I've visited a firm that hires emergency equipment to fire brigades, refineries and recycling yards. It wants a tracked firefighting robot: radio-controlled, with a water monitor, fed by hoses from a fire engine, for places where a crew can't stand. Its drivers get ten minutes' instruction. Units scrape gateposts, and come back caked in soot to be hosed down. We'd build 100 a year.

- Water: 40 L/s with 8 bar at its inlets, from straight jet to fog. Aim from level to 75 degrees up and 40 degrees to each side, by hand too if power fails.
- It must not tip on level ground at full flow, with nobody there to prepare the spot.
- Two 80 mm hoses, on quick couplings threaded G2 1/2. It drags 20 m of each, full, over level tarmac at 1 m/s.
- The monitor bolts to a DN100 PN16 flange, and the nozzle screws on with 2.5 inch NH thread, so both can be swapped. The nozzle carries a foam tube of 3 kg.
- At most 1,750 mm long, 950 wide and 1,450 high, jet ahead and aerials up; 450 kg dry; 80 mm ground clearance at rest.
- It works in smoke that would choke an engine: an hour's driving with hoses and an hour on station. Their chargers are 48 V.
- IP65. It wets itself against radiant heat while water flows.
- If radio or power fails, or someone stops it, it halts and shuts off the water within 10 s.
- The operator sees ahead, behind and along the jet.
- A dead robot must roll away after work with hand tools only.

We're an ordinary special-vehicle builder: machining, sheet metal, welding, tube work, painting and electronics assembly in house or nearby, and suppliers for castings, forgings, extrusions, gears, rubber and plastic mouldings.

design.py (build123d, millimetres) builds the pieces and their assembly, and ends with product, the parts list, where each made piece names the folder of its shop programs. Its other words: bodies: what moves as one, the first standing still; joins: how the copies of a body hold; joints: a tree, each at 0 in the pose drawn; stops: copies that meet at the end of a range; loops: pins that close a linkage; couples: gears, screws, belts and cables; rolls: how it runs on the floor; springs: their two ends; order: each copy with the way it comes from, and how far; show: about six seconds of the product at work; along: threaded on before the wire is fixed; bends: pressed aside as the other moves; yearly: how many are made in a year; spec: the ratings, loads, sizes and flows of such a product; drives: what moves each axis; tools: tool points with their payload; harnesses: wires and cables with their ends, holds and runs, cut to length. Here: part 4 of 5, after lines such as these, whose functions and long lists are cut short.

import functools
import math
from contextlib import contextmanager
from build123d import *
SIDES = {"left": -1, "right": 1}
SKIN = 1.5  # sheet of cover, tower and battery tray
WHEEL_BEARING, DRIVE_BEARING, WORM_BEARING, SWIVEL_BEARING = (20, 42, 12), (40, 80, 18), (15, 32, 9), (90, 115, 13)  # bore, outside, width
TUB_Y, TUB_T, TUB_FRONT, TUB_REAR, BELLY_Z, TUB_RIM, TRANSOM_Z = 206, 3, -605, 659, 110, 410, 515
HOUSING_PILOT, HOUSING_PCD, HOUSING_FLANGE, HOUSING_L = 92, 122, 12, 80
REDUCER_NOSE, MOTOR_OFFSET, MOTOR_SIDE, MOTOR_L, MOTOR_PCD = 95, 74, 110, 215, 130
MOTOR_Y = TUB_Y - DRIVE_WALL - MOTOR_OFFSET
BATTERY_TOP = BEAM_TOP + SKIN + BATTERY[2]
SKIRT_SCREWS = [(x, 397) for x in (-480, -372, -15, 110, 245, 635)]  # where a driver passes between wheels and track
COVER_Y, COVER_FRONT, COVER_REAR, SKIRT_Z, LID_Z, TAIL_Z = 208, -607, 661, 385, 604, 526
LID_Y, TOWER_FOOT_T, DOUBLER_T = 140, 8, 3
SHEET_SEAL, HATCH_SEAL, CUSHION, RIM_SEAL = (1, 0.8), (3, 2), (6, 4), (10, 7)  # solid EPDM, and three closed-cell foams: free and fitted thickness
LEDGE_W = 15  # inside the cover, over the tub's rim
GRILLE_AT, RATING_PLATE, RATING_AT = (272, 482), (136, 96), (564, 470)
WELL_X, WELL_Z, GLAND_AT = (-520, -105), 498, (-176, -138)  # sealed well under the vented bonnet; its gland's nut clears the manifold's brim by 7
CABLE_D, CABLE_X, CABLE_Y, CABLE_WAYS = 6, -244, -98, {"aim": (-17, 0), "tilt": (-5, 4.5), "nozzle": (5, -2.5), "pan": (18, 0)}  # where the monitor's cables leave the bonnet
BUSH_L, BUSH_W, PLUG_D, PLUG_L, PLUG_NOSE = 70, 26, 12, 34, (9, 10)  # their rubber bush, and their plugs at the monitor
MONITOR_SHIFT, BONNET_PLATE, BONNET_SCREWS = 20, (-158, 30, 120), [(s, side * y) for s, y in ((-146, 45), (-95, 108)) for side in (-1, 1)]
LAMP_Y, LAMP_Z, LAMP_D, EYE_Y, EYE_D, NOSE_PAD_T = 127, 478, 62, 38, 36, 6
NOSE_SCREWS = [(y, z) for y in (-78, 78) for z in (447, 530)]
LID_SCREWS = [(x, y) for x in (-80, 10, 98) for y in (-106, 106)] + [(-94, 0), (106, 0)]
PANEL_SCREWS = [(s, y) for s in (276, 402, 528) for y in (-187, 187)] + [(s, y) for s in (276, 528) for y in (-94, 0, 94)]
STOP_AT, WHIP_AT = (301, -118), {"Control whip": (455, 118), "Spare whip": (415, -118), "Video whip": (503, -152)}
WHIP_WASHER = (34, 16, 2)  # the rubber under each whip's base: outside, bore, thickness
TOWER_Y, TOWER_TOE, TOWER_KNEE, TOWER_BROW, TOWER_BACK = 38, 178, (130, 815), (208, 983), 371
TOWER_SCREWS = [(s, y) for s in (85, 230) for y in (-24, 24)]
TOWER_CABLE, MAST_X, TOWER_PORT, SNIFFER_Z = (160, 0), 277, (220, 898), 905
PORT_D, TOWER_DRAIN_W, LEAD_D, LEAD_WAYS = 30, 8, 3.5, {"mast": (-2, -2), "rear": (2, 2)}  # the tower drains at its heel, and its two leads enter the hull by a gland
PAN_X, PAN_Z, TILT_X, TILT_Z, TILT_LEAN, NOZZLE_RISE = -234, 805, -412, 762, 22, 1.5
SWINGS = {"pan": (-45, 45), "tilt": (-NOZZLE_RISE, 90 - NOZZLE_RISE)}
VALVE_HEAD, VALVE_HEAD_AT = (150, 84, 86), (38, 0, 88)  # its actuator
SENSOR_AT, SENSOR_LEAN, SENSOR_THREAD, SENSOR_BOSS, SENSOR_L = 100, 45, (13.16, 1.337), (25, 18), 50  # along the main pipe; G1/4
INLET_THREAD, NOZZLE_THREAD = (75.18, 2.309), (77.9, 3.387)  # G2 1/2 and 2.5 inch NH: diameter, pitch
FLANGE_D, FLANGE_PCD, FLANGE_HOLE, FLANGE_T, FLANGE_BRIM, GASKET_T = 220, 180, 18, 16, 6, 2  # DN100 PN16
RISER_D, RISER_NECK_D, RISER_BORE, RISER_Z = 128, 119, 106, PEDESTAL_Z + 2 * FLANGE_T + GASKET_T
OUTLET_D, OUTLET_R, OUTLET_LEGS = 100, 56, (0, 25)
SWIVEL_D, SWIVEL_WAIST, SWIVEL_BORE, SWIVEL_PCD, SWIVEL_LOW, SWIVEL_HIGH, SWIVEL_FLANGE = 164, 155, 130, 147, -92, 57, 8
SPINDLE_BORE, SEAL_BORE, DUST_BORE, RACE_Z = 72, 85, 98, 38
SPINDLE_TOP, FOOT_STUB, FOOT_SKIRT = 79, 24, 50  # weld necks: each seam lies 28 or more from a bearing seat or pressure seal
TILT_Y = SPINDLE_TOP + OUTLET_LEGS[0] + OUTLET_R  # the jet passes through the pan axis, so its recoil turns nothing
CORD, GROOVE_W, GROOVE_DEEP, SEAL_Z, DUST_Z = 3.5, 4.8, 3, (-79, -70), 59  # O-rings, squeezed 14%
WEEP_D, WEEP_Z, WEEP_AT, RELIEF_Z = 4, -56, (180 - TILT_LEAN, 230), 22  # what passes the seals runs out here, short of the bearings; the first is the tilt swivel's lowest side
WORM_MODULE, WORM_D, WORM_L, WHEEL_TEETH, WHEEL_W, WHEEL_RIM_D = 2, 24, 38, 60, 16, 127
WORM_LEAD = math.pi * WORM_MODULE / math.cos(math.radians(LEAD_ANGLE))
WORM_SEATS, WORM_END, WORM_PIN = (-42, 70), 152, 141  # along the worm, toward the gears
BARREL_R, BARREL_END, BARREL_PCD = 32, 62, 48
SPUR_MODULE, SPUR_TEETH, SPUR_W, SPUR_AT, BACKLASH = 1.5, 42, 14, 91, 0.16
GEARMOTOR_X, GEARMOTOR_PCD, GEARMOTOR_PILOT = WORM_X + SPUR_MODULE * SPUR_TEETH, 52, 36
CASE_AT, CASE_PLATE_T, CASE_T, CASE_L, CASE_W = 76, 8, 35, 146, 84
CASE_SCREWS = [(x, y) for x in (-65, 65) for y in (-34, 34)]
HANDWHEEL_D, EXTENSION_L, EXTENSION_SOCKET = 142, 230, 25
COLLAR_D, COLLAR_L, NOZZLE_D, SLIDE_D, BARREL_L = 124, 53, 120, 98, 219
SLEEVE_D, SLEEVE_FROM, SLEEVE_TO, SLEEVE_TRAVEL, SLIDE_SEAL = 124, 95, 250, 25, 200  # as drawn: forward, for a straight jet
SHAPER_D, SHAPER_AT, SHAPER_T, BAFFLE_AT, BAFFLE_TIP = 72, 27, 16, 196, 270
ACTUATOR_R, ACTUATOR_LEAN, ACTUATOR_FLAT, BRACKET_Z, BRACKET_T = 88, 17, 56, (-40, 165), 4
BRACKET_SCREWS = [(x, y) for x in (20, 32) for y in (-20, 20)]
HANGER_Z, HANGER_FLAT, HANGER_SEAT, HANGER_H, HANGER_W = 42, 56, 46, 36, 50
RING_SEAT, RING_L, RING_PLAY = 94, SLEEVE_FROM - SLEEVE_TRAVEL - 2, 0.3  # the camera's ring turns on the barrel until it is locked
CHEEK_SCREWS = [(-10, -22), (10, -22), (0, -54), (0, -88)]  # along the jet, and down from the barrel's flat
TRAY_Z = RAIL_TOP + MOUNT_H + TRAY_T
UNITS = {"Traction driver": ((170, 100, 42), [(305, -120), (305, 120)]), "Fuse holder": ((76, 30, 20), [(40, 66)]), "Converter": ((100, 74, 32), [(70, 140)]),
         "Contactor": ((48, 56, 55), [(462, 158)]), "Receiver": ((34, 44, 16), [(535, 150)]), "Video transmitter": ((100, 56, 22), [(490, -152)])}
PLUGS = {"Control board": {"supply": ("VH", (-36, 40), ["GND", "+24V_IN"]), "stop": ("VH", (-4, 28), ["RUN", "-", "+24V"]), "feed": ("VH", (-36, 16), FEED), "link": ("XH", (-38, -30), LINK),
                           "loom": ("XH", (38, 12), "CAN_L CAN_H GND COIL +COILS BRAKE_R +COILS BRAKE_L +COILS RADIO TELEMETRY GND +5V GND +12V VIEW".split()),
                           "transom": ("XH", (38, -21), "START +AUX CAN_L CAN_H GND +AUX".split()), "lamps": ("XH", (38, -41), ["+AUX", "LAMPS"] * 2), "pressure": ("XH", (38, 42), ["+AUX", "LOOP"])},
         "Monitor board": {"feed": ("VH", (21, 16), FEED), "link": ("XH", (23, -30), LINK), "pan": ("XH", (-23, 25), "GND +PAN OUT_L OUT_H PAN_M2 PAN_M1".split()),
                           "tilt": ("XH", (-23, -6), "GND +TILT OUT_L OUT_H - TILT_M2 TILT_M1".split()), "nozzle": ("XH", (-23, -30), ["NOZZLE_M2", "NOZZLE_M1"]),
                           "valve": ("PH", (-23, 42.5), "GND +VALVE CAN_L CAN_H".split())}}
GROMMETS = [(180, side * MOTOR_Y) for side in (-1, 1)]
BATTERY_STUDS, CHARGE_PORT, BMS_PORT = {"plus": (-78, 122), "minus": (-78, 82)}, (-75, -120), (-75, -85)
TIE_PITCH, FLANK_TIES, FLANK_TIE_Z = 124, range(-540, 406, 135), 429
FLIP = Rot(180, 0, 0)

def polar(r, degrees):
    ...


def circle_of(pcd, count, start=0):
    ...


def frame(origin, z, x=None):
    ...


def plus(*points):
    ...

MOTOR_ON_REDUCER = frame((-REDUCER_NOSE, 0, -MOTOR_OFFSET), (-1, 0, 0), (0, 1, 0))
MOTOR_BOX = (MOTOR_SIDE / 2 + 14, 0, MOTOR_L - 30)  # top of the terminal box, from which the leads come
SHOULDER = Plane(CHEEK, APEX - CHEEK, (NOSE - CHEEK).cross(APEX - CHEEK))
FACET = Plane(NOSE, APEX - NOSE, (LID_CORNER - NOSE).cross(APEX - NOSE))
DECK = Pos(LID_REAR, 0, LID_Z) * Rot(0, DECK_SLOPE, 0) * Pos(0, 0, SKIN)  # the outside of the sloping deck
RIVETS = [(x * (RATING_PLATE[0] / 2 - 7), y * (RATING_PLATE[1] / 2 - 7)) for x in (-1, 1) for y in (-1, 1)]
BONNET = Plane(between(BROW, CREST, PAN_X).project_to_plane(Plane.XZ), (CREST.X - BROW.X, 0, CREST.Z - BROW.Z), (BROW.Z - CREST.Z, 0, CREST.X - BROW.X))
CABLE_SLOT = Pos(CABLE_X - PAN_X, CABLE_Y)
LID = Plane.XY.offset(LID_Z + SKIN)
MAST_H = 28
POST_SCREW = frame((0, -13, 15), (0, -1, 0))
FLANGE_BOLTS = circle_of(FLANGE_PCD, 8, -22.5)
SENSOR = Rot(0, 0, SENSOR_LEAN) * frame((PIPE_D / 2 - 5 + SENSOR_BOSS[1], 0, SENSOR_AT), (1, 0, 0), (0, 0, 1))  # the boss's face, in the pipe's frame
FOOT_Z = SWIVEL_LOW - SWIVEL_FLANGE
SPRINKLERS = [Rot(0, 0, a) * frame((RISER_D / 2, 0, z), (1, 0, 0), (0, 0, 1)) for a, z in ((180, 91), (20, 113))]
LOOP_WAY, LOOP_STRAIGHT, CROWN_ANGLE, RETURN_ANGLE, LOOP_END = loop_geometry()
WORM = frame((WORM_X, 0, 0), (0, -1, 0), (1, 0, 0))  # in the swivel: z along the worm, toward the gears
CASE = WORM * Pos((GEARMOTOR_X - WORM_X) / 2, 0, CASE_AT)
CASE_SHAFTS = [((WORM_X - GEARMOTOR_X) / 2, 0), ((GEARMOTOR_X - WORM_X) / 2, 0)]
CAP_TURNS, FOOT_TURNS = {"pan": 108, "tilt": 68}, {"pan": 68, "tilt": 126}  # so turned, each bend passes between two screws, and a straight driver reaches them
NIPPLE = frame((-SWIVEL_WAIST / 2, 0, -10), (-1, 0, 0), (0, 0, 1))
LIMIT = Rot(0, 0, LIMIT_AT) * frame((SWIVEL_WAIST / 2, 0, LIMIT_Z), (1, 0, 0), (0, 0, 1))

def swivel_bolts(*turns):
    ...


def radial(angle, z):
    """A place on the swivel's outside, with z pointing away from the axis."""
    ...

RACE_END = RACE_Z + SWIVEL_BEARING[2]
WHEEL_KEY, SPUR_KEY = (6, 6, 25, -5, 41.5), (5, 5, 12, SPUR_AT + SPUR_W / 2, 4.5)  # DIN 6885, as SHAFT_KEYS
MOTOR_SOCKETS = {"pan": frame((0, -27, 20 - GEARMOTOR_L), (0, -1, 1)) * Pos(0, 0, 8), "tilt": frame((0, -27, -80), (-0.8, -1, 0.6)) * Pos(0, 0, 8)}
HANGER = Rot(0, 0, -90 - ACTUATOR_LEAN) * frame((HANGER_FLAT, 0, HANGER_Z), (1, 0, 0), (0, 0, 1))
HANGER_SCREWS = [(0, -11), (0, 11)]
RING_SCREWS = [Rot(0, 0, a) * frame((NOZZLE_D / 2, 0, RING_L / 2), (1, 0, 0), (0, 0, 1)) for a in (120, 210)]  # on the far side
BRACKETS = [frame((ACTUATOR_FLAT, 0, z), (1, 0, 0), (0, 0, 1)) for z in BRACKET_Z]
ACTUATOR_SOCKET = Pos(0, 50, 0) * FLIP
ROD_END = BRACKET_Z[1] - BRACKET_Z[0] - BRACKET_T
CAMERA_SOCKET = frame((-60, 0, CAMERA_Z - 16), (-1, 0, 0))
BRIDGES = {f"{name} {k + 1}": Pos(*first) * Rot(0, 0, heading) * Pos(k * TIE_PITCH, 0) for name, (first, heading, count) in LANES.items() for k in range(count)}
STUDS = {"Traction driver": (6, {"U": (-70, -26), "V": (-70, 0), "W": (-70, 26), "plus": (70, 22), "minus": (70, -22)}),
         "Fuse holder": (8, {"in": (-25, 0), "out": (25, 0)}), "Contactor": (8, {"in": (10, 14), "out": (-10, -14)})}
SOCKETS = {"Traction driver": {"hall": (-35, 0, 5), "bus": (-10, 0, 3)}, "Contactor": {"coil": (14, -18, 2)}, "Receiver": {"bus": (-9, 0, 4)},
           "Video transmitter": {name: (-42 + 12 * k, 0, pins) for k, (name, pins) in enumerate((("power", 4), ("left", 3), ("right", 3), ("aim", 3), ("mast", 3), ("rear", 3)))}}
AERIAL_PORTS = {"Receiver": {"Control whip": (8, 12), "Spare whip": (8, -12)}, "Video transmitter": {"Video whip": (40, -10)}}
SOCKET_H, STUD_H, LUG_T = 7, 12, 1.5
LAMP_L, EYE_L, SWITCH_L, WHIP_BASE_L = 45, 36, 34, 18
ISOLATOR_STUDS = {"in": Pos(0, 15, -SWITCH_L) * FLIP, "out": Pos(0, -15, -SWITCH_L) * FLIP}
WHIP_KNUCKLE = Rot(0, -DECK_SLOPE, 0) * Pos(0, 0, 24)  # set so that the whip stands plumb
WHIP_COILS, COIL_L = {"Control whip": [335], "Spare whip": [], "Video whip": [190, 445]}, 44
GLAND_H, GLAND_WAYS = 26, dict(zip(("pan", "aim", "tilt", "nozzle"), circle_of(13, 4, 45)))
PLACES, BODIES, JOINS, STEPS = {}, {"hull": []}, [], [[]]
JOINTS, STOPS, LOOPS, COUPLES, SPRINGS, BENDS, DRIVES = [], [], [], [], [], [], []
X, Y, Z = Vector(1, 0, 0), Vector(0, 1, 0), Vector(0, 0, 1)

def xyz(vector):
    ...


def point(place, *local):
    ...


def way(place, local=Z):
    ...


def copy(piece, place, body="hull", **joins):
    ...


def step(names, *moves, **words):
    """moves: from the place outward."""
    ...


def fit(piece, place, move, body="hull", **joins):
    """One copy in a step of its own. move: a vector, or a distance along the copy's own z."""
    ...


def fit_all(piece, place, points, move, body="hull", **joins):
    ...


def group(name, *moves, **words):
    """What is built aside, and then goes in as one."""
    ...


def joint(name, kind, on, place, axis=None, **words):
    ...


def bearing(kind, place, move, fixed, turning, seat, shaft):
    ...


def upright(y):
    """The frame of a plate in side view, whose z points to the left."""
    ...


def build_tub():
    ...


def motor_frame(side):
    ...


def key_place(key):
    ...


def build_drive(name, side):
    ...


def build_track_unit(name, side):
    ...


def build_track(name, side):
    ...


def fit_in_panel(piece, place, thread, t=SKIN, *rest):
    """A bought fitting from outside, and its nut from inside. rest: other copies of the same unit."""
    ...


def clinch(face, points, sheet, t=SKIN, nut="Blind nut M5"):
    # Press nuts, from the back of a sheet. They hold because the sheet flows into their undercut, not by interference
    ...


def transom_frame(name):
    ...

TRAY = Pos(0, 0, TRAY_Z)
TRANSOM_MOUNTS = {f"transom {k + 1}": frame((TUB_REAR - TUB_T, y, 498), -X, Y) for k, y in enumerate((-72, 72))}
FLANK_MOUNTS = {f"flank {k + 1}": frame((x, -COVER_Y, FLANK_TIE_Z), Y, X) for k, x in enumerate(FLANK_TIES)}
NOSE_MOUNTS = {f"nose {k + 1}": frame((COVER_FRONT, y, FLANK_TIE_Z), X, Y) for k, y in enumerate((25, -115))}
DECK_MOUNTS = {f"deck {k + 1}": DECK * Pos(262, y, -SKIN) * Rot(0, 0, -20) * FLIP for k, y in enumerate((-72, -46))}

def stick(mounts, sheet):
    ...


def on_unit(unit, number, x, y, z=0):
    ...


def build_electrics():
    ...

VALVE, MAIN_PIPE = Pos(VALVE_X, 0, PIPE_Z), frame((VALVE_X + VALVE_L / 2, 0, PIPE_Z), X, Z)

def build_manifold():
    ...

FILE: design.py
NOSE_FACE = frame((COVER_FRONT - SKIN, 0, 0), -X, -Y)
SQUEEZE, HATCH_SQUEEZE = (Pos(0, 0, (fitted - free) / 2) for free, fitted in (SHEET_SEAL, HATCH_SEAL))
PANEL = DECK * Pos(0, 0, HATCH_SEAL[1] + SKIN)
MAST = Pos(MAST_X, 0, TOWER_BROW[1] + SKIN)
REAR_CAMERA = frame((TOWER_BACK + SKIN, 0, SNIFFER_Z), X, Z)
GLAND = Pos(*GLAND_AT, WELL_Z + SKIN)
TOWER_GLAND = DECK * Pos(*TOWER_CABLE)
BONNET_FACE = BONNET.location * Pos(0, 0, SKIN)
CABLE_BUSH = BONNET_FACE * CABLE_SLOT * Pos(0, 0, -NOSE_PAD_T)


def mirrored(plane):
    """Where the same flat plate lies, turned over, on the left side."""
    flip = lambda v: Vector(v.X, -v.Y, v.Z)
    return frame(flip(plane.origin + plane.z_dir * SKIN), -flip(plane.z_dir), flip(plane.x_dir))


def build_cover():
    for side, wall in ((-1, "Tub side-1"), (1, "Tub side-2")):
        step([copy("Skirt spacer", frame((x, side * TUB_Y, z), Y * side), glue=wall) for x, z in SKIRT_SCREWS], Y * side * 20)
    with group("cover", Z * 400):  # TIG welded corner to corner, dressed, and its free edges brushed round; the well is seal-welded all round, and tried with water before it is painted
        deck = fit("Top deck", Pos(), 10)
        clinch(LID.location, LID_SCREWS, deck)
        clinch(DECK, PANEL_SCREWS, deck)
        clinch(BONNET_FACE, BONNET_SCREWS, deck)
        fit("Deck doubler", DECK * Pos(0, 0, -SKIN - DOUBLER_T), -30, weld=deck)
        well = fit("Well", Pos(), -120, weld=deck)
        edge = [deck]
        for side, piece, y, place in ((-1, "Left flank", -COVER_Y, mirrored), (1, "Right flank", COVER_Y + SKIN, Location)):
            facet = fit("Vent facet", place(FACET), Vector(0, side * 60, 80), weld=[deck, well])
            shoulder = fit("Shoulder", place(SHOULDER), Vector(0, side * 80, 70), weld=[facet, well])
            edge += [shoulder, fit(piece, upright(y), Y * side * 20, weld=[deck, shoulder, well])]
        with group("front wall", -X * 20):
            clinch(NOSE_FACE, NOSE_SCREWS, fit("Front wall", NOSE_FACE * Pos(0, 0, -SKIN), 10, weld=edge))
        for side, wall in ((-1, edge[2]), (1, edge[4])):
            fit("Side ledge", Pos(0, side * (COVER_Y - LEDGE_W / 2), 0), -160, weld=wall)
        ends = [Pos(COVER_FRONT + LEDGE_W / 2, 0, TUB_RIM + RIM_SEAL[1]), Pos(COVER_REAR - LEDGE_W / 2, 0, TRANSOM_Z + RIM_SEAL[1])]
        for place, wall in zip(ends, ("Front wall-1", deck)):
            fit("End ledge", place, -160, weld=[wall, "Side ledge-1", "Side ledge-2"])
        for k, (side, wall) in enumerate(((-1, edge[2]), (1, edge[4]))):
            fit("Side gasket", upright(side * COVER_Y + (side < 0) * LEDGE_W), -Z * 160, glue=f"Side ledge-{k + 1}")
            fit("End gasket", ends[k] * FLIP, 160, glue=f"End ledge-{k + 1}")
            step([copy("Breather", frame((GRILLE_AT[0], side * COVER_Y, GRILLE_AT[1]), -Y * side, X), glue=wall)], -Y * side * 20, -Z * 160)
        for mounts, sheet in ((FLANK_MOUNTS, edge[2]), (NOSE_MOUNTS, "Front wall-1"), (DECK_MOUNTS, deck)):
            stick(mounts, sheet)
        label = upright(-COVER_Y - SKIN) * Pos(*RATING_AT)
        fit_all("Rivet", label * Pos(0, 0, 1), RIVETS, 15, stake=[fit("Rating plate", label, 15), edge[2]])
        for side in (-1, 1):
            fit_in_panel("Headlamp", NOSE_FACE * Pos(-side * LAMP_Y, LAMP_Z), LAMP_D)
            fit_in_panel("Nose camera", NOSE_FACE * Pos(-side * EYE_Y, LAMP_Z), EYE_D)
        fit("Nose pad", NOSE_FACE, 20)
        fit("Nose mask", NOSE_FACE * Pos(0, 0, NOSE_PAD_T), 20)
        fit_all("Nose screw", NOSE_FACE * Pos(0, 0, NOSE_PAD_T + SKIN), NOSE_SCREWS, 20)
        step([copy("Deck gland", GLAND)], Z * 12, Y * -GLAND_AT[1], Z * 150)
        fit("Panel nut M32", GLAND * Pos(0, 0, -SKIN) * FLIP, 130)
        fit_in_panel("Tower gland", TOWER_GLAND, 20)  # it is tightened on the leads while the tower is held above it
        fit("Tower gasket", DECK * SQUEEZE, 30)
        with group("tower", way(DECK) * 60):
            foot = fit("Tower foot", DECK * Pos(0, 0, SHEET_SEAL[1]), 10)
            back = fit("Tower back", Pos(), X * 20, weld=foot)
            front = fit("Tower front", Pos(), -X * 60, weld=[foot, back])
            fit("Camera post", MAST, 20, weld=back)
            walls = [fit("Tower side", upright(y), Y * side * 20, weld=[foot, back, front]) for side, y in ((-1, -TOWER_Y), (1, TOWER_Y + SKIN))]
            fit_in_panel("Rear camera", REAR_CAMERA, 22)
            fit("Mast camera", MAST * Pos(0, 0, MAST_H), 30)
            fit("Post screw", MAST * POST_SCREW, 20)
            for side, wall in zip((-1, 1), walls):
                fit("Port plug", frame((TOWER_PORT[0], side * (TOWER_Y + SKIN), TOWER_PORT[1]), Y * side), 20, snap=wall)
        fit_all("Cap screw M6x12", DECK * Pos(0, 0, -SKIN - DOUBLER_T) * FLIP, TOWER_SCREWS, 240)
    for side in (-1, 1):
        step([copy("Button screw M6x12", frame((x, side * (COVER_Y + SKIN), z), Y * side)) for x, z in SKIRT_SCREWS], Y * side * 30)


def whip_frame(name):
    return PANEL * Pos(*WHIP_AT[name], WHIP_WASHER[2])


def monitor_sockets():
    motors = {axis: (f"{axis.capitalize()} gearmotor-1", PLACES[f"{axis.capitalize()} gearmotor"][0] * place) for axis, place in MOTOR_SOCKETS.items()}
    return motors | {"nozzle": ("Actuator-1", ACTUATOR * ACTUATOR_SOCKET), "aim": ("Aiming camera-1", AIM_CAMERA * CAMERA_SOCKET)}


def close_cover():
    for (_, place), body in zip(monitor_sockets().values(), ("hull", "pan", "tilt", "tilt")):
        fit("Cable plug", place, 15, body)
    with group("bonnet plate", way(BONNET_FACE) * 8, way(BONNET_FACE, -X) * 100, -Y * 400):
        fit("Cable bush", CABLE_BUSH, -10, glue=fit("Bonnet plate", BONNET_FACE, 10))
    fit_all("Bonnet screw", BONNET_FACE * Pos(0, 0, SKIN), BONNET_SCREWS, 30)
    fit("Panel gasket", DECK * HATCH_SQUEEZE, 30)
    fit_all("Hatch spacer", DECK, PANEL_SCREWS, 30)  # they lie in the foam's holes, and limit its squeeze
    with group("rear panel", way(DECK) * 80):
        fit("Rear panel", PANEL * Pos(0, 0, -SKIN), 10)
        stop_at = PANEL * Pos(*STOP_AT)
        head = copy("Stop button head", stop_at, "stop button")
        button = fit_in_panel("Stop button", stop_at, 22, SKIN, head)
        joint("stop button", "slide", "hull", stop_at * FLIP, range=[0, 4], holds_by=[head, button])
        STOPS.extend({"joint": "stop button", "at": at, "between": [head, button]} for at in (0, 4))
        for name in WHIP_AT:
            fit("Whip washer", PANEL * Pos(*WHIP_AT[name]), 20)
            fit_in_panel("Whip base", whip_frame(name), 16, SKIN + WHIP_WASHER[2])
    fit_all("Button screw M5x10", PANEL, PANEL_SCREWS, 40)
    for name, coils in WHIP_COILS.items():
        foot = whip_frame(name) * WHIP_KNUCKLE
        step([copy(name, foot)] + [copy(f"{name} coil", foot * Pos(0, 0, z)) for z in coils], Z * 40)
    fit("Lid gasket", LID.location * HATCH_SQUEEZE, 30)
    fit_all("Hatch spacer", LID.location, LID_SCREWS, 30)
    step([copy("Lid", LID.location * Pos(0, 0, HATCH_SEAL[1]))], Z * 8, X * 46, -Y * 400)
    fit_all("Button screw M5x10", LID.location * Pos(0, 0, HATCH_SEAL[1] + SKIN), LID_SCREWS, 30)
    for sprinkler in SPRINKLERS:
        fit("Sprinkler", RISER * sprinkler, 30)


PAN, RISER = Pos(PAN_X, 0, PAN_Z), Pos(PAN_X, 0, RISER_Z)
TILT = frame((TILT_X, TILT_Y, TILT_Z), -Y, (-polar(1, TILT_LEAN)[1], 0, polar(1, TILT_LEAN)[0]))
FEET = {axis: at * Rot(0, 0, FOOT_TURNS[axis]) for axis, at in (("pan", PAN), ("tilt", TILT))}

AIM = Pos(TILT_X, 0, TILT_Z) * Rot(0, NOZZLE_RISE, 0)
NOZZLE = AIM * frame((-OUTLET_R - OUTLET_LEGS[1] - COLLAR_L, 0, 0), -X, (0, *polar(1, 180 - ACTUATOR_LEAN)))
ACTUATOR = NOZZLE * Pos(ACTUATOR_R, 0, BRACKET_Z[0] + BRACKET_T) * Rot(0, 0, -ACTUATOR_LEAN)
AIM_CAMERA = NOZZLE * HANGER


def screw_foot(foot, axis, body):
    at = FEET[axis]
    for x, y in swivel_bolts(0):
        moves = [way(at) * -200] if axis == "tilt" else [way(at) * -22, way(at, Vector(x, y))]
        step([copy("Swivel screw", at * Pos(x, y, FOOT_Z) * FLIP, body)], *moves)
    # The lower bearing slides into the foot by hand, and retaining compound keeps its ring from creeping.
    JOINS.append([f"Swivel bearing outer-{len(PLACES['Swivel bearing outer'])}", foot, "glue"])


def dress_spindle(at, fixed, turning, spindle):
    """Everything that goes on a spindle, from its free end."""
    fit("Dust ring", at * Pos(0, 0, DUST_Z), -160, turning)
    cap = fit("Swivel cap", at * Rot(0, 0, CAP_TURNS[turning]), -160, fixed)
    bearing("Swivel", at * Pos(0, 0, RACE_Z), -150, fixed, turning, cap, spindle)
    fit("Wheel spacer", at * Pos(0, 0, (RACE_Z + WHEEL_W / 2) / 2), -135, turning)
    fit("Key 6x6x25", at * key_place(WHEEL_KEY), 45, turning)
    wheel = fit("Worm wheel", at, -105, turning)
    collar = fit(f"{turning.capitalize()} stop collar", at, -90, turning)
    bearing("Swivel", at * Pos(0, 0, -RACE_END), -60, fixed, turning, [], spindle)
    fit("Circlip 90", at * Pos(0, 0, -RACE_END - 3), -45, turning, snap=spindle)
    for z in SEAL_Z[::-1]:
        fit("Swivel seal", at * Pos(0, 0, z), -25, turning)
    with group(f"{turning} housing", way(at) * -160):
        housing = fit("Swivel housing", at, 10, fixed)
        _, far_ring = bearing("Worm", at * WORM * Pos(0, 0, WORM_SEATS[0] - WORM_BEARING[2]), 140, fixed, f"{turning} worm", housing, [])
    fit_all("Swivel screw", at * Pos(0, 0, SWIVEL_HIGH + SWIVEL_FLANGE), swivel_bolts(CAP_TURNS[turning]), 200, fixed)
    limit = fit("Limit screw", at * LIMIT, 30, fixed)  # a stop for the handwheel: the motor halts short of it by its absolute encoder
    STOPS.extend({"joint": turning, "at": angle, "between": [collar, limit]} for angle in SWINGS[turning])
    return wheel, far_ring


def build_worm_drive(name, at, fixed, wheel, far_ring):
    worm_body, motor_body, worm_at, case_at = f"{name} worm", f"{name} motor", at * WORM, at * CASE
    motor_at, kind = case_at * Pos(*CASE_SHAFTS[1]), f"{name.capitalize()} gearmotor"
    pinion_at = motor_at * Pos(0, 0, -CASE_AT) * Rot(0, 0, 180 / SPUR_TEETH)
    # The near bearing is pressed on at the bench. The worm is then screwed through its wheel by hand, so no press force passes any balls;
    # medium-strength retaining compound keeps the far ring from creeping, and lets the worm be screwed out again.
    with group(f"{name} worm shaft", way(worm_at) * 140, lead=round(WORM_LEAD, 4), at=point(worm_at)):
        worm = fit("Worm", worm_at, 10, worm_body, glue=far_ring)
        bearing("Worm", worm_at * Pos(0, 0, WORM_SEATS[1]), 95, fixed, worm_body, [], worm)
    with group(f"{name} gear plate", way(worm_at) * 280):
        fit("Gear plate", case_at, 10, fixed)
        motor = [copy(kind, motor_at, fixed), copy(f"{kind} shaft", pinion_at * Pos(0, 0, CASE_AT), motor_body)]
        step(motor, way(motor_at) * -45)
        fit_all("Cap screw M5x16", motor_at * Pos(0, 0, CASE_PLATE_T), circle_of(GEARMOTOR_PCD, 4, 45), 45, fixed)
    fit_all("Cap screw M5x20", worm_at * Pos(0, 0, CASE_AT + CASE_PLATE_T), circle_of(BARREL_PCD, 4, 45), 95, fixed)
    fit("Gear spacer", worm_at * Pos(0, 0, (WORM_SEATS[1] + WORM_BEARING[2] + SPUR_AT) / 2), 80, worm_body)
    gears = []
    for place, body in ((worm_at, worm_body), (pinion_at, motor_body)):
        step([copy("Key 5x5x12", place * key_place(SPUR_KEY), body)], way(place, X) * 8, way(place) * 70)
        gears.append(fit("Spur gear", place * Pos(0, 0, SPUR_AT), 70, body))
        fit("Circlip 15", place * Pos(0, 0, SPUR_AT + SPUR_W), 55, body)
    case = fit("Gear case", case_at * Pos(0, 0, CASE_PLATE_T), 80, fixed)
    fit_all("Gear case screw", case_at * Pos(0, 0, CASE_PLATE_T + CASE_T - 8), CASE_SCREWS, 80, fixed)
    fit("Worm seal", worm_at * Pos(0, 0, CASE_AT + CASE_PLATE_T + CASE_T - 0.5) * FLIP, -45, fixed, press=case)
    fit("Grease nipple", at * NIPPLE, 12, fixed)
    fit("Relief plug", at * radial(WEEP_AT[1], RELIEF_Z), 12, fixed)  # taken out while the housing is greased
    joint(worm_body, "hinge", fixed, worm_at)
    joint(motor_body, "hinge", fixed, motor_at)
    COUPLES.append({"follows": worm_body, "drive": name, "ratio": WHEEL_TEETH, "between": [worm, wheel]})
    COUPLES.append({"follows": motor_body, "drive": worm_body, "ratio": -1, "between": gears[::-1]})
    return motor


def pin_on(piece, pin, place, shaft, body):
    name = fit(piece, place, 30, body)
    fit(pin, place * Rot(0, 90, 0), -35, body, press=[shaft, name])
    return name


def build_handwheels():
    pan_pin, tilt_pin = (at * WORM * Pos(0, 0, WORM_PIN) for at in (PAN, TILT))
    pin_on("Handwheel", "Spring pin 4x30", pan_pin, "Worm-1", "pan worm")
    extension = pin_on("Extension shaft", "Spring pin 4x22", tilt_pin, "Worm-2", "tilt worm")
    pin_on("Handwheel", "Spring pin 4x30", tilt_pin * Pos(0, 0, EXTENSION_L), extension, "tilt worm")


def build_nozzle():
    with group("nozzle", way(NOZZLE) * 40):
        fit("Nozzle barrel", NOZZLE, 10, "tilt")
        fit("Camera ring", NOZZLE, -80, "tilt")
        with group("stream shaper", way(NOZZLE) * -200):
            fit("Stream shaper", NOZZLE * Pos(0, 0, SHAPER_AT), 10, "tilt")
            fit("Baffle stem", NOZZLE * Pos(0, 0, SHAPER_AT + SHAPER_T), 25, "tilt")
        fit("Nozzle gasket", NOZZLE * Pos(0, 0, SHAPER_AT - 2.75), -35, "tilt")
        fit("Dust ring", NOZZLE * Pos(0, 0, SLIDE_SEAL), 30, "tilt")  # it drags 60 N greased, and 180 dry
        fit("Baffle", NOZZLE, 30, "tilt")
        fit("Button screw M10x90", NOZZLE * Pos(0, 0, BAFFLE_TIP), 100, "tilt")
        fit("Pattern sleeve", NOZZLE, 210, "pattern")
    for screw in RING_SCREWS:
        fit("Set screw M8x12", NOZZLE * screw * Pos(0, 0, (RING_SEAT - 0.1 - NOZZLE_D) / 2 + 12), 20, "tilt")
    rear, front = (NOZZLE * seat for seat in BRACKETS)
    fit("Actuator bracket", rear, 20, "tilt")
    fit_all("Button screw M4x10", rear * Pos(0, 0, BRACKET_T), BRACKET_SCREWS, 60, "tilt")
    actuator = [copy("Actuator", ACTUATOR, "tilt"), copy("Actuator rod", ACTUATOR, "pattern")]
    step(actuator, way(ACTUATOR) * 60, -Y * 100)
    fit("Nut M10", ACTUATOR * Pos(0, 0, -BRACKET_T) * FLIP, 55, "tilt")
    fit("Override knob", ACTUATOR * Pos(0, 0, -41) * FLIP, 20, "tilt")
    fit("Nut M10", ACTUATOR * Pos(0, 0, ROD_END) * FLIP, -40, "pattern")
    fit("Actuator bracket", front, way(NOZZLE) * 130, "pattern")
    fit_all("Button screw M4x10", front * Pos(0, 0, BRACKET_T), BRACKET_SCREWS, 60, "pattern")
    fit("Nut M10", ACTUATOR * Pos(0, 0, ROD_END + BRACKET_T), 120, "pattern")
    joint("pattern", "slide", "tilt", NOZZLE * Pos(0, 0, SLEEVE_FROM), range=[-SLEEVE_TRAVEL, 0])
    STOPS.extend({"joint": "pattern", "at": at, "between": actuator} for at in (-SLEEVE_TRAVEL, 0))
    DRIVES.append({"joint": "pattern", "by": actuator, "rated": 500, "peak": 750, "speed": 6, "brake": True})  # no brake, but its screw locks itself
    fit("Camera block", AIM_CAMERA, 20, "tilt")
    fit_all("Button screw M6x45", AIM_CAMERA * Pos(0, 0, HANGER_H), HANGER_SCREWS, 55, "tilt")
    fit("Aiming camera", AIM_CAMERA, way(NOZZLE) * 100, "tilt")
    for side in (-1, 1):
        cheek = AIM_CAMERA * frame((0, side * HANGER_W / 2, 0), Y * side, X * side)
        fit("Camera cheek", cheek, 20, "tilt")
        fit_all("Button screw M6x12", cheek * Pos(0, 0, 3), CHEEK_SCREWS, 20, "tilt")


def build_monitor():
    crown_at = frame(point(PAN, 0, 0, SPINDLE_TOP), Z.cross(LOOP_WAY), Z)
    return_at = frame(LOOP_END, LOOP_WAY.cross(Y), Y)
    joint("pan", "hinge", "hull", PAN, range=list(SWINGS["pan"]))  # further left, the raised nozzle's actuator and its cable would meet the handwheel
    joint("tilt", "hinge", "pan", TILT, Y, range=list(SWINGS["tilt"]))
    with group("monitor", Z * 5, -X * MONITOR_SHIFT, Z * 500):  # built and tested on the bench; it comes off whole, by four plugs and eight bolts
        spindle = fit("Spindle", PAN, 10, "pan")  # the bends are TIG welded to the finished spindles and feet, which sit on cooled copper plugs in the jig
        crown = fit("Crown bend", crown_at, Z * 20, "pan", weld=spindle)
        back = fit("Return bend", return_at, LOOP_WAY * 20, "pan", weld=crown)
        tilt_foot = fit("Swivel foot", FEET["tilt"], 20, "pan", weld=back)
        pan_motor = build_worm_drive("pan", PAN, "hull", *dress_spindle(PAN, "hull", "pan", spindle))
        with group("riser", -Z * 70):
            base = fit("Riser flange", RISER * Pos(0, 0, -FLANGE_T), 10)
            pan_foot = fit("Pan swivel foot", FEET["pan"], 40, weld=fit("Riser", RISER, 20, weld=base))
        screw_foot(pan_foot, "pan", "hull")
        with group("tilt swivel", -Y * 70, -X * 300):
            spindle = fit("Spindle", TILT, 10, "tilt")
            outlet = fit("Outlet bend", AIM * frame((0, TILT_Y - SPINDLE_TOP, 0), -Z, -Y), -Y * 20, "tilt", weld=spindle)
            fit("Outlet collar", NOZZLE, 20, "tilt", weld=outlet)
            tilt_motor = build_worm_drive("tilt", TILT, "pan", *dress_spindle(TILT, "pan", "tilt", spindle))
            COUPLES[-2]["ratio"] *= -1  # the tilt joint counts against its swivel's z
        screw_foot(tilt_foot, "tilt", "pan")
        build_handwheels()
        build_nozzle()
    for k, bolt in enumerate(FLANGE_BOLTS):
        step([copy("Bolt M16x50" if k > 1 else "Bolt M16x35", RISER * Pos(*bolt))], Z * 52, -X * 8 * (k < 2) + Z, Z * 90, Y * math.copysign(400, bolt[1]))
    # At the bridges' limit of 2.9 A: 0.175 N m x 15 or 30 x 0.85 at the worm, x 60 x 0.45 at its wheel.
    # There are no brakes, but the worms, at 4.8 degrees of lead, lock themselves
    DRIVES.append({"joint": "pan", "by": pan_motor, "rated": 60, "peak": 60, "speed": 23, "brake": True})
    DRIVES.append({"joint": "tilt", "by": tilt_motor, "rated": 80, "peak": 120, "speed": 10, "brake": True})


build_tub()
for side_name, side in SIDES.items():
    build_drive(side_name, side)
build_electrics()
build_manifold()
build_cover()
build_monitor()
close_cover()
for side_name, side in SIDES.items():
    build_track_unit(side_name, side)
    build_track(side_name, side)


# ---- Wiring. Only the monitor's four cables are seen from outside.
# 48 V, 108 A: battery, 150 A fuse, isolator, contactor, the two traction drivers (50 A each); the converter (8 A) hangs behind the isolator.
# 24 V, 10 A: converter, control board; lamps, gauge, pressure sensor and start button (2 A fuse); through the stop button and the relay
# that the start button sets, the monitor board with (2 A fuse) the water valve, and (3 A fuse) contactor coil and both brakes.
# 12 V, 2 A: control board, video transmitter, five cameras. 5 V, 1 A: receiver; it never leaves the hull. 3.3 V: controller.
# Drive motors and Hall sensors: their driver, by the motor leads; the drivers listen on CAN in the tray loom, which also reaches
# brakes, coil, receiver and transmitter. Battery management and gauge: CAN in the transom loom. Pressure sensor: control board, by its lead.
# Pan, tilt and nozzle motors and the two CAN encoders: monitor board, by the monitor cables. Each encoder has 24 V behind its own resettable
# fuse, and their bus (OUT_H, OUT_L) lies behind a repeater with its own 5 V, so a burnt cable leaves radio, controller and track drives at work.
# Water valve (0.6 A): monitor board, by its lead, behind the stop button; its spring shuts it when that supply or its CAN command fails.

ENDS, HOLDS, HARNESSES = {}, {}, []


def end(name, on, by, at, out, **words):
    ENDS[name] = {"by": by, "at": xyz(at), "out": xyz(Vector(out).normalized()), **words} | ({"on": on} if on else {})
    return name


def plug(board_name, key, **words):
    name = f"{board_name.split()[0].lower()} {key}"
    ENDS[name] = {"board": f"{board_name}-1", "ref": f"J{list(PLUGS[board_name]).index(key) + 1}", **words}
    return name


def lug(unit, key, heading, number=1, layer=0):
    thread, studs = STUDS[unit]
    return end(f"{unit} {number} {key}{' upper' * layer}", f"{unit}-{number}", f"ring M{thread}", on_unit(unit, number, *studs[key], layer * LUG_T), polar(1, heading), row=xyz(Z))


def battery_lug(pole, heading=0, layer=0):
    return end(f"battery {pole}{' upper' * layer}", "Battery-1", "ring M8", (*BATTERY_STUDS[pole], BATTERY_TOP + STUD_H + layer * LUG_T), polar(1, heading), row=xyz(Z))


def isolator_lug(key, out):
    return end(f"isolator {key}", "Isolator-1", "ring M8", point(transom_frame("Isolator") * ISOLATOR_STUDS[key]), out, row=xyz(-X))


def socket(unit, key, number=1, **words):
    x, y, pins = SOCKETS[unit][key]
    return end(f"{unit} {number} {key}", f"{unit}-{number}", f"JST XH {pins}", on_unit(unit, number, x, y, SOCKET_H), Z, row=xyz(Y), **words)


def behind(name, on, by, place, depth, **words):
    """The end at the back of a fitting that goes through a panel."""
    return end(name, on, by, point(place, 0, 0, -depth), -way(place), **words)


def ties(row, d):
    """The stretch of a run over a row of tie bridges or mounts, for a bundle d across."""
    mounts = TRANSOM_MOUNTS | FLANK_MOUNTS | NOSE_MOUNTS | DECK_MOUNTS
    seats = {name: (TRAY * place, "Electrics tray-1") for name, place in BRIDGES.items()} | {name: (place * Pos(0, 0, 5), f"Tie mount-{k + 1}") for k, (name, place) in enumerate(mounts.items())}
    stretch = []
    for name, (place, on) in seats.items():
        if row in (name, name.rpartition(" ")[0]):
            hold(name, point(place, 0, 0, d / 2), way(place, X), tie=on)
            stretch += [round(math.dist(HOLDS[stretch[-1]]["at"], HOLDS[name]["at"])) + 2, name] if stretch else [name]
    return stretch


def hold(name, at, along, **words):
    HOLDS[name] = {"at": xyz(at), "along": xyz(along), **words}
    return name


def harness(name, after, *runs, covers=(), **content):
    """runs: ends and holds in turn, with free lengths and the points that the fitter leads the cable by. covers: of the first runs."""
    named = [stop for run in runs for stop in run if isinstance(stop, str)]
    ends, holds = ({key: table[key] for key in named if key in table} for table in (ENDS, HOLDS))
    runs = [[list(stop) if isinstance(stop, tuple) else stop for stop in run] for run in runs]
    runs[:len(covers)] = [{"via": run, "cover": cover} for run, cover in zip(runs, covers)]
    HARNESSES.append({"name": name, "after": after, "ends": ends, "holds": holds, "runs": runs, **content})


def colour(net):
    return "black" if net == "GND" else "red" if net[0] == "+" else {"RUN": "orange", "SAFE": "orange", "CAN_H": "yellow", "CAN_L": "green"}.get(net, "white")


def wires(a, first, b, nets, size="AWG22", amps=0.1):
    """Wires from the pins of a, counted from first, to the pins of b from 1 on."""
    return [[net, f"{a}.{first + k}", f"{b}.{k + 1}", f"{size} {colour(net)}", amps] for k, net in enumerate(nets.split())]


def cable(kind, d, a, b, nets, amps=0.2, supply=0.2):
    """nets: of b's pins, with "-" for an empty way. The unit at a has no empty way: its pins count on from 1."""
    used = [(pin, net) for pin, net in enumerate(nets, 1) if net != "-"]
    cores = [[net, str(k), str(pin), shade, amps if "_M" in net else supply] for k, ((pin, net), shade) in enumerate(zip(used, "black red yellow green blue brown".split()), 1)]
    return {"kind": kind, "d": d, "from": a, "to": b, "cores": cores}


def power_lead(name, net, mm2, amps, *run, covers=()):
    harness(name, TRAY_FIXED, run, covers=covers, wires=[[net, f"{run[0]}.1", f"{run[-1]}.1", f"{mm2} mm2 silicone {colour(net)}", amps]])


TRAY_FIXED, DRIVER, VIDEO, CONTROL, MONITOR = "Cap screw M4x8-1", "Traction driver", "Video transmitter", "Control board", "Monitor board"


def wire_power():
    power_lead("Battery to fuse", "+BAT", 35, 108, battery_lug("plus", -30), 95, lug("Fuse holder", "in", 150))
    # The isolator's two leads are sleeved, as they cross the tray's cut edge
    power_lead("Fuse to isolator", "+FUSED", 35, 108, lug("Fuse holder", "out", 0), 98, *ties("main", 10.8), 145, (600, 20, 350), isolator_lug("in", Z), covers=["red sleeve"])
    power_lead("Isolator to contactor", "+48V", 35, 108, isolator_lug("out", Y + Z), 215, (620, 80, 326), (620, 150, 345), *ties("switched", 10.8), 112, lug("Contactor", "in", 10), covers=["red sleeve"])
    power_lead("Right feed", "+DRIVE", 25, 50, lug("Contactor", "out", 180), 59, lug(DRIVER, "plus", 0, 2))
    power_lead("Left feed", "+DRIVE", 25, 50, lug("Contactor", "out", 250, layer=1), 140, (420, 65, 372), *ties("left feed", 9), 132, (412, -60, 372), lug(DRIVER, "plus", 30))
    power_lead("Right return", "GND", 25, 58, battery_lug("minus", -25), 96, *ties("right return", 9), 138, (315, 55, 385), lug(DRIVER, "minus", 215, 2))
    power_lead("Left return", "GND", 25, 50, battery_lug("minus", -55, 1), 118, *ties("left return", 9), 202, (310, -20, 360), (325, -65, 392), lug(DRIVER, "minus", 125))
    feed, back = lug("Contactor", "in", 175, layer=1), lug(DRIVER, "minus", 110, 2, 1)
    source = end("converter in", "Converter-1", "lead", on_unit("Converter", 1, 50, 25, -16), X)
    harness("Converter input", TRAY_FIXED, [source, 100, *ties("input", 6), 142, feed], ["input 2", 130, (365, 176, 385), (358, 140, 402), back],
            wires=wires(source, 1, feed, "+48V", "1.5 mm2", 8) + wires(source, 2, back, "GND", "1.5 mm2", 8))
    source, supply = end("converter out", "Converter-1", "lead", on_unit("Converter", 1, 40, -37, -24), -Y), plug(CONTROL, "supply")
    harness("Converter output", TRAY_FIXED, [source, 130, (108, 60, 354), (104, 20, 361), *ties("output", 5), 100, (85, -58, 390), supply], wires=wires(source, 1, supply, "GND +24V_IN", "AWG16", 9))


def inline(name, by, at, out, first, second):
    """A plug pair between two harnesses. out: the way that the first one's wires leave."""
    halves = f"{name} plug", f"{name} socket"
    return [end(half, None, by, at, out * sign, row=xyz(out.cross(Z)), mates=f"{other}.{mate}") for half, mate, other, sign in zip(halves, halves[::-1], (second, first), (1, -1))]


BRAKE_PLUGS = {name: inline(f"{name} brake", "JST SM 2", (165, side * 84, 395), Y * side, f"{name.capitalize()} motor leads", "Tray loom") for name, side in SIDES.items()}
AIM_PLUGS = inline("aim", "JST SM 3", (-75, -160, FLANK_TIE_Z), -X, "Monitor aim cable", "Cover loom")


def wire_motor(name, side):
    number, y = 1 + (side > 0), side * MOTOR_Y
    box = end(f"{name} motor", f"Drive motor-{number}", "lead", point(motor_frame(side), MOTOR_BOX[0] - 6, 0, MOTOR_BOX[2] + 25), -X)
    fork, hall, brake = hold(f"{name} grommet", (GROMMETS[0][0], y, TRAY_Z), Z), socket(DRIVER, "hall", number), BRAKE_PLUGS[name][0]
    phases = {phase: lug(DRIVER, phase, heading, number) for phase, heading in zip("UVW", (160, 180, 200))}
    leads = [[f"{name}_{phase}".upper(), f"{box}.{k + 1}", f"{ring}.1", f"10 mm2 silicone {shade}", 50] for k, ((phase, ring), shade) in enumerate(zip(phases.items(), ("yellow", "green", "blue")))]
    leads += wires(box, 4, hall, "GND +HALL HALL_A HALL_B HALL_C", "AWG24") + wires(box, 9, brake, f"BRAKE_{name[0].upper()} +COILS", amps=0.8)
    harness(f"{name.capitalize()} motor leads", TRAY_FIXED, [box, 82, fork], *[[fork, 74, ring] for ring in phases.values()], [fork, 150, (205, y + 12, 402), (255, y + 6, 418), hall], [fork, 65, brake], wires=leads)


def wire_tray():
    for key, size, amps in (("feed", "AWG18", 3.5), ("link", "AWG26", 0.1)):
        a, b = plug(CONTROL, key), plug(MONITOR, key)
        harness(f"Board {key}", "Cap screw M3x6-1", [a, 60, b], wires=wires(a, 1, b, " ".join(PLUGS[CONTROL][key][2]), size, amps))
    loom, coil, radio, video = plug(CONTROL, "loom"), socket("Contactor", "coil"), socket("Receiver", "bus"), socket(VIDEO, "power")
    buses = [socket(DRIVER, "bus", number) for number in (1, 2)]
    left, right = (pair[1] for pair in BRAKE_PLUGS.values())
    harness("Tray loom", TRAY_FIXED, [loom, 125, (145, -75, 392), *ties("loom", 7), 72, *ties("radio", 5), 75, radio],
            ["loom 2", 135, (295, -62, 395), buses[0]], ["brake 1", 230, (168, 8, 362), (182, 32, 366), (240, 65, 400), (285, 105, 420), buses[1]], ["loom 1", 85, left],
            ["loom 1", 72, (172, -48, 358), *ties("brake", 4.5), 104, (165, 8, 361), (165, 32, 366), right], ["loom 3", 140, (470, -100, 390), video], ["radio 2", 105, (497, 125, 410), coil],
            covers=["braid", "twisted", "twisted"],
            wires=[*wires(loom, 1, buses[0], "CAN_L CAN_H GND", "AWG26"), *wires(loom, 1, buses[1], "CAN_L CAN_H GND", "AWG26"), *wires(loom, 4, coil, "COIL +COILS", amps=0.3),
                   *wires(loom, 6, right, "BRAKE_R +COILS", amps=0.8), *wires(loom, 8, left, "BRAKE_L +COILS", amps=0.8), *wires(loom, 10, radio, "RADIO TELEMETRY GND +5V"), *wires(loom, 14, video, "GND +12V VIEW", amps=1.4)])
    sensor, board_end = behind("pressure sensor", "Pressure sensor-1", "lead", MAIN_PIPE * SENSOR * FLIP, SENSOR_L), plug(CONTROL, "pressure")
    harness("Pressure lead", "@manifold", [sensor, 230, (110, -110, 510), board_end], cables=[cable("2x0.14 screened cable", 3.5, sensor, board_end, PLUGS[CONTROL]["pressure"][2])])
    valve, board_end = end("valve", "Valve body-1", "lead", point(VALVE, *plus(VALVE_HEAD_AT, (10, -VALVE_HEAD[1] / 2, 20))), -Y), plug(MONITOR, "valve")
    harness("Valve lead", "@manifold", [valve, 175, (-8, -78, 495), board_end], cables=[cable("2x2x0.22 screened cable", 5, valve, board_end, PLUGS[MONITOR]["valve"][2], supply=0.7)])


def wire_rear():
    board_end = plug(CONTROL, "transom")
    port = end("charge port", "Battery-1", "XT90", (*CHARGE_PORT, BATTERY_TOP + SOCKET_H), Z, row=xyz(Y))
    bms = end("battery bus", "Battery-1", "JST XH 3", (*BMS_PORT, BATTERY_TOP + SOCKET_H), Z, row=xyz(Y))
    charge, gauge, start = (behind(name, f"{name}-1", by, transom_frame(name), SWITCH_L, row=xyz(Y)) for name, by in (("Charge socket", "screw"), ("Battery gauge", "JST XH 4"), ("Start button", "screw")))
    harness("Transom loom", "@manifold", [port, 170, (-45, -150, 385), *ties("edge", 11), 210, (540, -190, 385), hold("corner", (590, -170, 430), Z), 67, charge],
            [board_end, 80, "edge 2"], ["transom 1", 100, (610, -30, 482), gauge], ["corner", 150, (610, -130, 485), *ties("transom", 4.5), 125, (612, 135, 484), start],
            [bms, 200, (-45, -110, 375), (-25, -160, 362), "edge 1"], covers=["braid", "twisted", "twisted"],
            wires=[*wires(board_end, 1, start, "START +AUX"), *wires(board_end, 3, gauge, "CAN_L CAN_H GND +AUX", "AWG26"), *wires(gauge, 1, bms, "CAN_L CAN_H GND", "AWG26"),
                   *wires(port, 1, charge, "GND +CHARGE", "6 mm2 silicone", 20)])
    board_end, button = plug(CONTROL, "stop"), behind("stop button", "Stop button-1", "screw", PANEL * Pos(*STOP_AT), SWITCH_L, row=xyz(Y))
    harness("Stop lead", TRAY_FIXED, [board_end, 105, (102, -55, 388), *ties("stop", 5), 260, (415, -62, 400), (390, -120, 450), button],
            wires=[[net, f"{board_end}.{pin}", f"{button}.{k + 1}", f"AWG16 {colour(net)}", 8] for k, (net, pin) in enumerate((("RUN", 1), ("+24V", 3)))])
    for unit, name, length, by in (("Receiver", "Control whip", 200, (500, 140, 460)), ("Receiver", "Spare whip", 350, (520, 60, 480)), (VIDEO, "Video whip", 200, (545, -120, 470))):
        port = end(f"{name} port", f"{unit}-1", "SMA", on_unit(unit, 1, *AERIAL_PORTS[unit][name], SOCKET_H), Z, keyed="labels")
        base = behind(f"{name} base", f"Whip base-{list(WHIP_AT).index(name) + 1}", "SMA", whip_frame(name), WHIP_BASE_L, keyed="labels")
        harness(f"{name} feeder", "@cover", [port, length, by, base], cables=[{"kind": "coax RG316", "d": 2.5, "from": port, "to": base}])


CAMERA_NETS, CAMERA_CABLE = ["GND", "+12V", "VIDEO"], ("3x0.14 screened cable", LEAD_D)


def wire_cover():
    later = {"after": "@cover", "keyed": "labels"}
    lamps, eyes = ([behind(f"{name} {piece.lower()}", f"{piece}-{k + 1}", "lead", NOSE_FACE * Pos(-side * y, LAMP_Z), depth) for k, (name, side) in enumerate(SIDES.items())]
                   for piece, y, depth in (("Headlamp", LAMP_Y, LAMP_L), ("Nose camera", EYE_Y, EYE_L)))
    inputs = {key: socket(VIDEO, key, **later) for key in ("left", "right", "aim", "mast", "rear")}
    board_end, aim = plug(CONTROL, "lamps", **later), AIM_PLUGS[1]
    harness("Cover loom", "Nose mask-1", [*ties("nose", 6), 122, *ties("flank", 8)], [lamps[1], 150, (-548, 90, 450), "nose 1"], [eyes[1], 150, (-540, 55, 455), (-570, 65, 430), "nose 1"],
            [eyes[0], 145, (-542, -50, 455), "nose 2"], [lamps[0], 140, (-540, -150, 465), (-570, -185, 440), "flank 1"], [aim, 82, "flank 5"], ["flank 6", 90, board_end],
            *[["flank 8", 100 + 12 * k, inputs[key]] for k, key in enumerate(("left", "right", "aim"))], covers=["spiral"],
            wires=wires(board_end, 1, lamps[0], "+AUX LAMPS", amps=0.5) + wires(board_end, 3, lamps[1], "+AUX LAMPS", amps=0.5),
            cables=[cable(*CAMERA_CABLE, camera, inputs[key], CAMERA_NETS) for camera, key in zip([*eyes, aim], inputs)])
    for k, (key, place, depth, length) in enumerate((("mast", MAST, -MAST_H - 16, 490), ("rear", REAR_CAMERA, 14, 410))):
        camera = behind(f"{key} camera", f"{key.capitalize()} camera-1", "lead", place, depth)
        gland = hold(f"{key} gland", point(TOWER_GLAND, *LEAD_WAYS[key], 8), way(TOWER_GLAND), by="Tower gland-1")
        ENDS[inputs[key]]["fitted_in_place"] = True  # the housing goes on behind the gland
        run = [camera, length, (MAST_X - 70 + 50 * k, 16 * k - 8, TOWER_KNEE[1]), gland, 150, (MAST_X + 8 * k + 4, 8 * k - 10, 548), (320, 14 * k - 42, 542), *ties(f"deck {k + 1}", LEAD_D), 265, inputs[key]]
        harness(f"{key.capitalize()} camera lead", "@tower", run, cables=[cable(*CAMERA_CABLE, camera, inputs[key], CAMERA_NETS)])

def wire_monitor():
    units = {key: end(f"{key} unit", on, "push-pull 6", point(place, 0, 0, PLUG_L), way(place), drawn=f"Cable plug-{k + 1}", after=f"Cable plug-{k + 1}", keyed="four keyway codes") for k, (key, (on, place)) in enumerate(monitor_sockets().items())}
    loops = {"pan": [325, (-95, -20, 705), (-180, -90, 655)], "tilt": [600, (-440, 195, 868), (-370, 195, 845), (-322, 160, 780), (-318, 70, 740), (-325, -30, 700), (-278, -92, 655)],
             "nozzle": [545, (-420, -70, 805), (-340, -60, 745), (-275, -95, 675)], "aim": [590, (-450, -30, 650), (-390, 25, 655), (-335, -25, 660), (-295, -85, 640)]}
    for key, unit in units.items():
        gland = hold(f"{key} gland", point(GLAND, *GLAND_WAYS[key], 8), Z, by="Deck gland-1")
        above, middle, below = (point(CABLE_BUSH, *CABLE_WAYS[key], z) for z in (NOSE_PAD_T + 5, NOSE_PAD_T / 2, -4))
        bush = [above, below] if key in ("aim", "nozzle") else [hold(f"{key} bush", middle, way(CABLE_BUSH), by="Cable bush-1", after="@bonnet plate"), {"pan": 118, "tilt": 136}[key]]
        last = AIM_PLUGS[0] if key == "aim" else plug(MONITOR, key)
        ENDS[last]["fitted_in_place"] = True  # the housing goes on behind the gland; the cable then stays with the cover
        kind, nets = ("4x0.34 black screened robot cable", CAMERA_NETS) if key == "aim" else ("6x0.34 white screened robot cable", PLUGS[MONITOR][key][2])
        harness(f"Monitor {key} cable", "@monitor", [unit, *loops[key], *bush, gland, 170 if key == "aim" else 320, point(GLAND, *plus(GLAND_WAYS[key], (40, 0)), -75), last], cables=[cable(kind, CABLE_D, unit, last, nets, 1 if key == "nozzle" else 2.9)])


wire_power()
for side_name, side in SIDES.items():
    wire_motor(side_name, side)
wire_tray()
wire_rear()
wire_cover()
wire_monitor()

# ---- The pieces

STEEL, STAINLESS, ALUMINIUM, CAST_ALUMINIUM = "mild steel S235", "stainless steel 304", "aluminium 6061-T6", "aluminium A356"
YELLOW, BLACK, ANODISED, ZINC = "#f4e02a paint", "#26262a paint", "black anodised", "zinc steel"
REDUCER = "right-angle bevel planetary reducer 40:1, 450 N m, hollow shaft 40"
DRIVE_MOTOR = "brushless motor 48 V 2000 W 3000 rpm, 110 frame, with Hall sensors and spring-applied brake 24 V 12 N m"
# The preloads set the hull level. The rear springs are as soft as the others, so that a low jet's recoil sets the tail down on the braked
# sprockets while middle and rear wheels still carry; the sprockets are then the robot's rear support.
DAMPER = "coil-over damper 210 x 45, spring 30 N/mm preloaded 8 mm, with eye bushes"
BOGIE_DAMPER = "coil-over damper 210 x 35 with a 7 mm stroke spacer, spring 30 N/mm preloaded 18 mm, with eye bushes"
REAR_DAMPER = "coil-over damper 210 x 35, spring 30 N/mm preloaded 12 mm, with eye bushes"
PAN_GEARMOTOR, TILT_GEARMOTOR = (f"planetary gear motor 56 mm, 24 V 70 W, {ratio}:1, with multi-turn absolute CAN encoder 10 to 30 V and 6-pin socket, IP66" for ratio in (15, 30))
LINEAR_ACTUATOR = "electric linear actuator 24 V 20 W, 500 N, 6 mm/s, stroke 25, with end switches, manual override and socket"
WATER_VALVE = "three-piece butterfly valve DN80 PN16 with weld ends, and modulating actuator 24 V 15 W, 20 N m, 5 s, CAN, spring return to shut, with manual override and lead"
STOP_BUTTON = "emergency stop button 22 mm, 46 mm head, twist release, 1 NC 10 A"
CONTROL_WHIP, VIDEO_WHIP = "centre-loaded whip antenna 705 mm", "collinear whip antenna 5.8 GHz, 500 mm"


def made(name, material, finish, **words):
    return name, {"folder": name.lower().replace(" ", "_"), "material": material, "finish": finish, **words}


def bought(name, sold_as, grams=None, material=None, finish=None, **words):
    return name, {key: value for key, value in {"bought": sold_as, "grams": grams, "material": material, "finish": finish, **words}.items() if value}


def male(d, pitch, start, end, on=Pos()):
    return [{"male": True, "d": d, "pitch": pitch, "from": point(on, 0, 0, start), "to": point(on, 0, 0, end)}]


def tapped(d, pitch, depth, points=((0, 0),), on=Pos()):
    return [{"male": False, "d": d, "pitch": pitch, "from": point(on, *p, 0), "to": point(on, *p, -depth)} for p in points]


def stud_threads(d, places):
    return [thread for place in places for thread in male(d, {6: 1, 8: 1.25}[d], 0, STUD_H, place)]


def unit_threads(name):
    return stud_threads(STUDS[name][0], [Pos(*at, UNITS[name][0][2]) for at in STUDS[name][1].values()])


PIECES = dict([
    made("Belly", STEEL, BLACK),
    made("Tub side", STEEL, BLACK),
    made("Drive doubler", STEEL, BLACK),
    made("Floor beam", STEEL, BLACK),
    made("Frame post", STEEL, BLACK),
    made("Frame rail", STEEL, BLACK),
    made("Carrier stub", STEEL, BLACK),
    made("Battery tray", STEEL, BLACK),
    made("Battery strap", STEEL, ZINC),
    made("Strap seat", STEEL, BLACK),
    made("Battery pad", "felt", "grey felt"),
    made("Battery lug", STEEL, BLACK),
    made("Battery door", STEEL, BLACK),
    made("Door gasket", "foam", "black rubber"),
    made("Tow plate", STEEL, BLACK),
    made("Bearing housing", ALUMINIUM, ANODISED),
    made("Drive shaft", "alloy steel 42CrMo4", "blackened steel"),
    made("Sprocket hub", "structural steel S355", BLACK),
    made("Sprocket disc", STEEL, BLACK),
    made("Sprocket", ALUMINIUM, ANODISED),
    made("Sprocket cap", ALUMINIUM, ANODISED),
    made("Shaft washer", "structural steel S355", ZINC),
    made("Carrier plate", STEEL, BLACK),
    made("Carrier spacer", STEEL, BLACK),
    made("Jack plate", STEEL, BLACK),
    made("Side post", STEEL, BLACK),
    made("Wheel hub", STEEL, BLACK),
    made("Idler hub", ALUMINIUM, ANODISED),
    made("Axle", "steel C45", ZINC),
    made("Arm plate", STEEL, BLACK),
    made("Front arm plate", STEEL, BLACK),
    made("Bogie arm plate", STEEL, BLACK),
    made("Bogie plate", STEEL, BLACK),
    made("Arm boss", STEEL, BLACK),
    made("Bogie boss", STEEL, BLACK),
    made("Long pin", STAINLESS, STAINLESS),
    made("Short pin", STAINLESS, STAINLESS),
    made("Road wheel", ALUMINIUM, ANODISED),
    made("Idler wheel", ALUMINIUM, ANODISED),
    made("Wheel cap", ALUMINIUM, ANODISED),
    made("Track", "rubber NR", "#3b3731 rubber"),
    made("Side plate", "aluminium 5052-H32", BLACK),
    made("Electrics tray", "aluminium 5052-H32", "aluminium"),
    made("Control board", "FR4", "green"),
    made("Monitor board", "FR4", "green"),
    made("Pedestal", STEEL, BLACK),
    made("Pedestal plate", STEEL, BLACK),
    made("Manifold flange", STAINLESS, STAINLESS),
    made("Main pipe", STAINLESS, STAINLESS),
    made("Valve pipe", STAINLESS, STAINLESS),
    made("Sensor boss", STAINLESS, STAINLESS),
    made("Inlet branch", STAINLESS, STAINLESS),
    made("Inlet socket", STAINLESS, STAINLESS),
    made("Inlet collar", ALUMINIUM, ANODISED),
    made("Well seal", "foam", "black rubber"),
    made("Flange gasket", "rubber EPDM", "black rubber"),
    made("Side gasket", "foam", "black rubber"),
    made("End gasket", "foam", "black rubber"),
    made("Top deck", STEEL, YELLOW),
    made("Deck doubler", STEEL, YELLOW),
    made("Side ledge", STEEL, YELLOW),
    made("End ledge", STEEL, YELLOW),
    made("Bonnet plate", STEEL, YELLOW),
    made("Well", STEEL, YELLOW),
    made("Vent facet", STEEL, BLACK),
    made("Shoulder", STEEL, YELLOW),
    made("Left flank", STEEL, YELLOW),
    made("Right flank", STEEL, YELLOW),
    made("Front wall", STEEL, YELLOW),
    made("Nose pad", "rubber EPDM", "black rubber"),
    made("Cable bush", "rubber EPDM", "black rubber"),
    made("Nose mask", STEEL, YELLOW),
    made("Rating plate", "aluminium 5052-H32", ANODISED),
    made("Lid", STEEL, YELLOW),
    made("Lid gasket", "foam", "black rubber"),
    made("Rear panel", STEEL, BLACK),
    made("Panel gasket", "foam", "black rubber"),
    made("Tower gasket", "rubber EPDM", "black rubber"),
    made("Tower foot", STEEL, YELLOW),
    made("Tower back", STEEL, YELLOW),
    made("Tower front", STEEL, BLACK),
    made("Tower side", STEEL, YELLOW),
    made("Camera post", STEEL, BLACK),
    made("Riser flange", ALUMINIUM, YELLOW),
    made("Riser", ALUMINIUM, YELLOW),
    made("Swivel foot", ALUMINIUM, YELLOW),
    made("Pan swivel foot", ALUMINIUM, YELLOW),
    made("Swivel housing", CAST_ALUMINIUM, YELLOW),
    made("Swivel cap", ALUMINIUM, YELLOW),
    made("Spindle", ALUMINIUM, YELLOW),
    made("Wheel spacer", ALUMINIUM, "aluminium"),
    made("Pan stop collar", "steel C45", "blackened steel"),
    made("Tilt stop collar", "steel C45", "blackened steel"),
    made("Worm", "alloy steel 42CrMo4", "steel"),
    made("Gear spacer", STAINLESS, STAINLESS),
    made("Spur gear", "steel C45", "blackened steel"),
    made("Gear plate", ALUMINIUM, YELLOW),
    made("Gear case", ALUMINIUM, YELLOW),
    made("Extension shaft", STAINLESS, STAINLESS),
    made("Crown bend", CAST_ALUMINIUM, YELLOW),
    made("Return bend", CAST_ALUMINIUM, YELLOW),
    made("Outlet bend", CAST_ALUMINIUM, YELLOW),
    made("Outlet collar", ALUMINIUM, YELLOW, threads=male(*NOZZLE_THREAD, 6, SHAPER_AT - 2.5)),
    made("Nozzle barrel", ALUMINIUM, ANODISED, threads=tapped(*NOZZLE_THREAD, SHAPER_AT - 7, on=FLIP)),
    made("Camera ring", ALUMINIUM, ANODISED),
    made("Pattern sleeve", ALUMINIUM, ANODISED),
    made("Stream shaper", ALUMINIUM, ANODISED, threads=tapped(12, 1.75, SHAPER_T, on=FLIP)),
    made("Baffle stem", STAINLESS, STAINLESS, threads=male(12, 1.75, -SHAPER_T, -3.5)),
    made("Baffle", ALUMINIUM, ANODISED),
    made("Nozzle gasket", "rubber EPDM", "black rubber"),
    made("Actuator bracket", STEEL, BLACK),
    made("Camera block", ALUMINIUM, ANODISED),
    made("Camera cheek", "aluminium 5052-H32", ANODISED),
    bought("Reducer case", REDUCER, 9800, "aluminium", "grey paint", threads=tapped(10, 1.5, 22, circle_of(HOUSING_PCD, 6)) + tapped(8, 1.25, 18, circle_of(MOTOR_PCD, 4, 45), MOTOR_ON_REDUCER)),
    bought("Reducer output", REDUCER, 1750, "steel", "steel"),
    bought("Reducer input", REDUCER, 330, "steel", "steel"),
    bought("Drive motor", DRIVE_MOTOR, 6200, "aluminium", BLACK),
    bought("Drive rotor", DRIVE_MOTOR, 2600, "steel", "steel"),
    bought("Drive brake", DRIVE_MOTOR, 1400, "steel", ZINC),
    bought("Drive seal", "rotary shaft seal 40 x 62 x 7, type AS, nbr", 27, "rubber", "black rubber"),
    bought("Worm seal", "rotary shaft seal 15 x 26 x 7, type A, nbr", 6, "rubber", "black rubber"),
    bought("Damper body", DAMPER, 230, "aluminium", ANODISED),
    bought("Damper rod", DAMPER, 170, "steel", "chrome"),
    bought("Damper spring", DAMPER, 260, "spring steel", BLACK),
    bought("Bogie damper body", BOGIE_DAMPER, 230, "aluminium", ANODISED),
    bought("Bogie damper rod", BOGIE_DAMPER, 180, "steel", "chrome"),
    bought("Bogie damper spring", BOGIE_DAMPER, 260, "spring steel", BLACK),
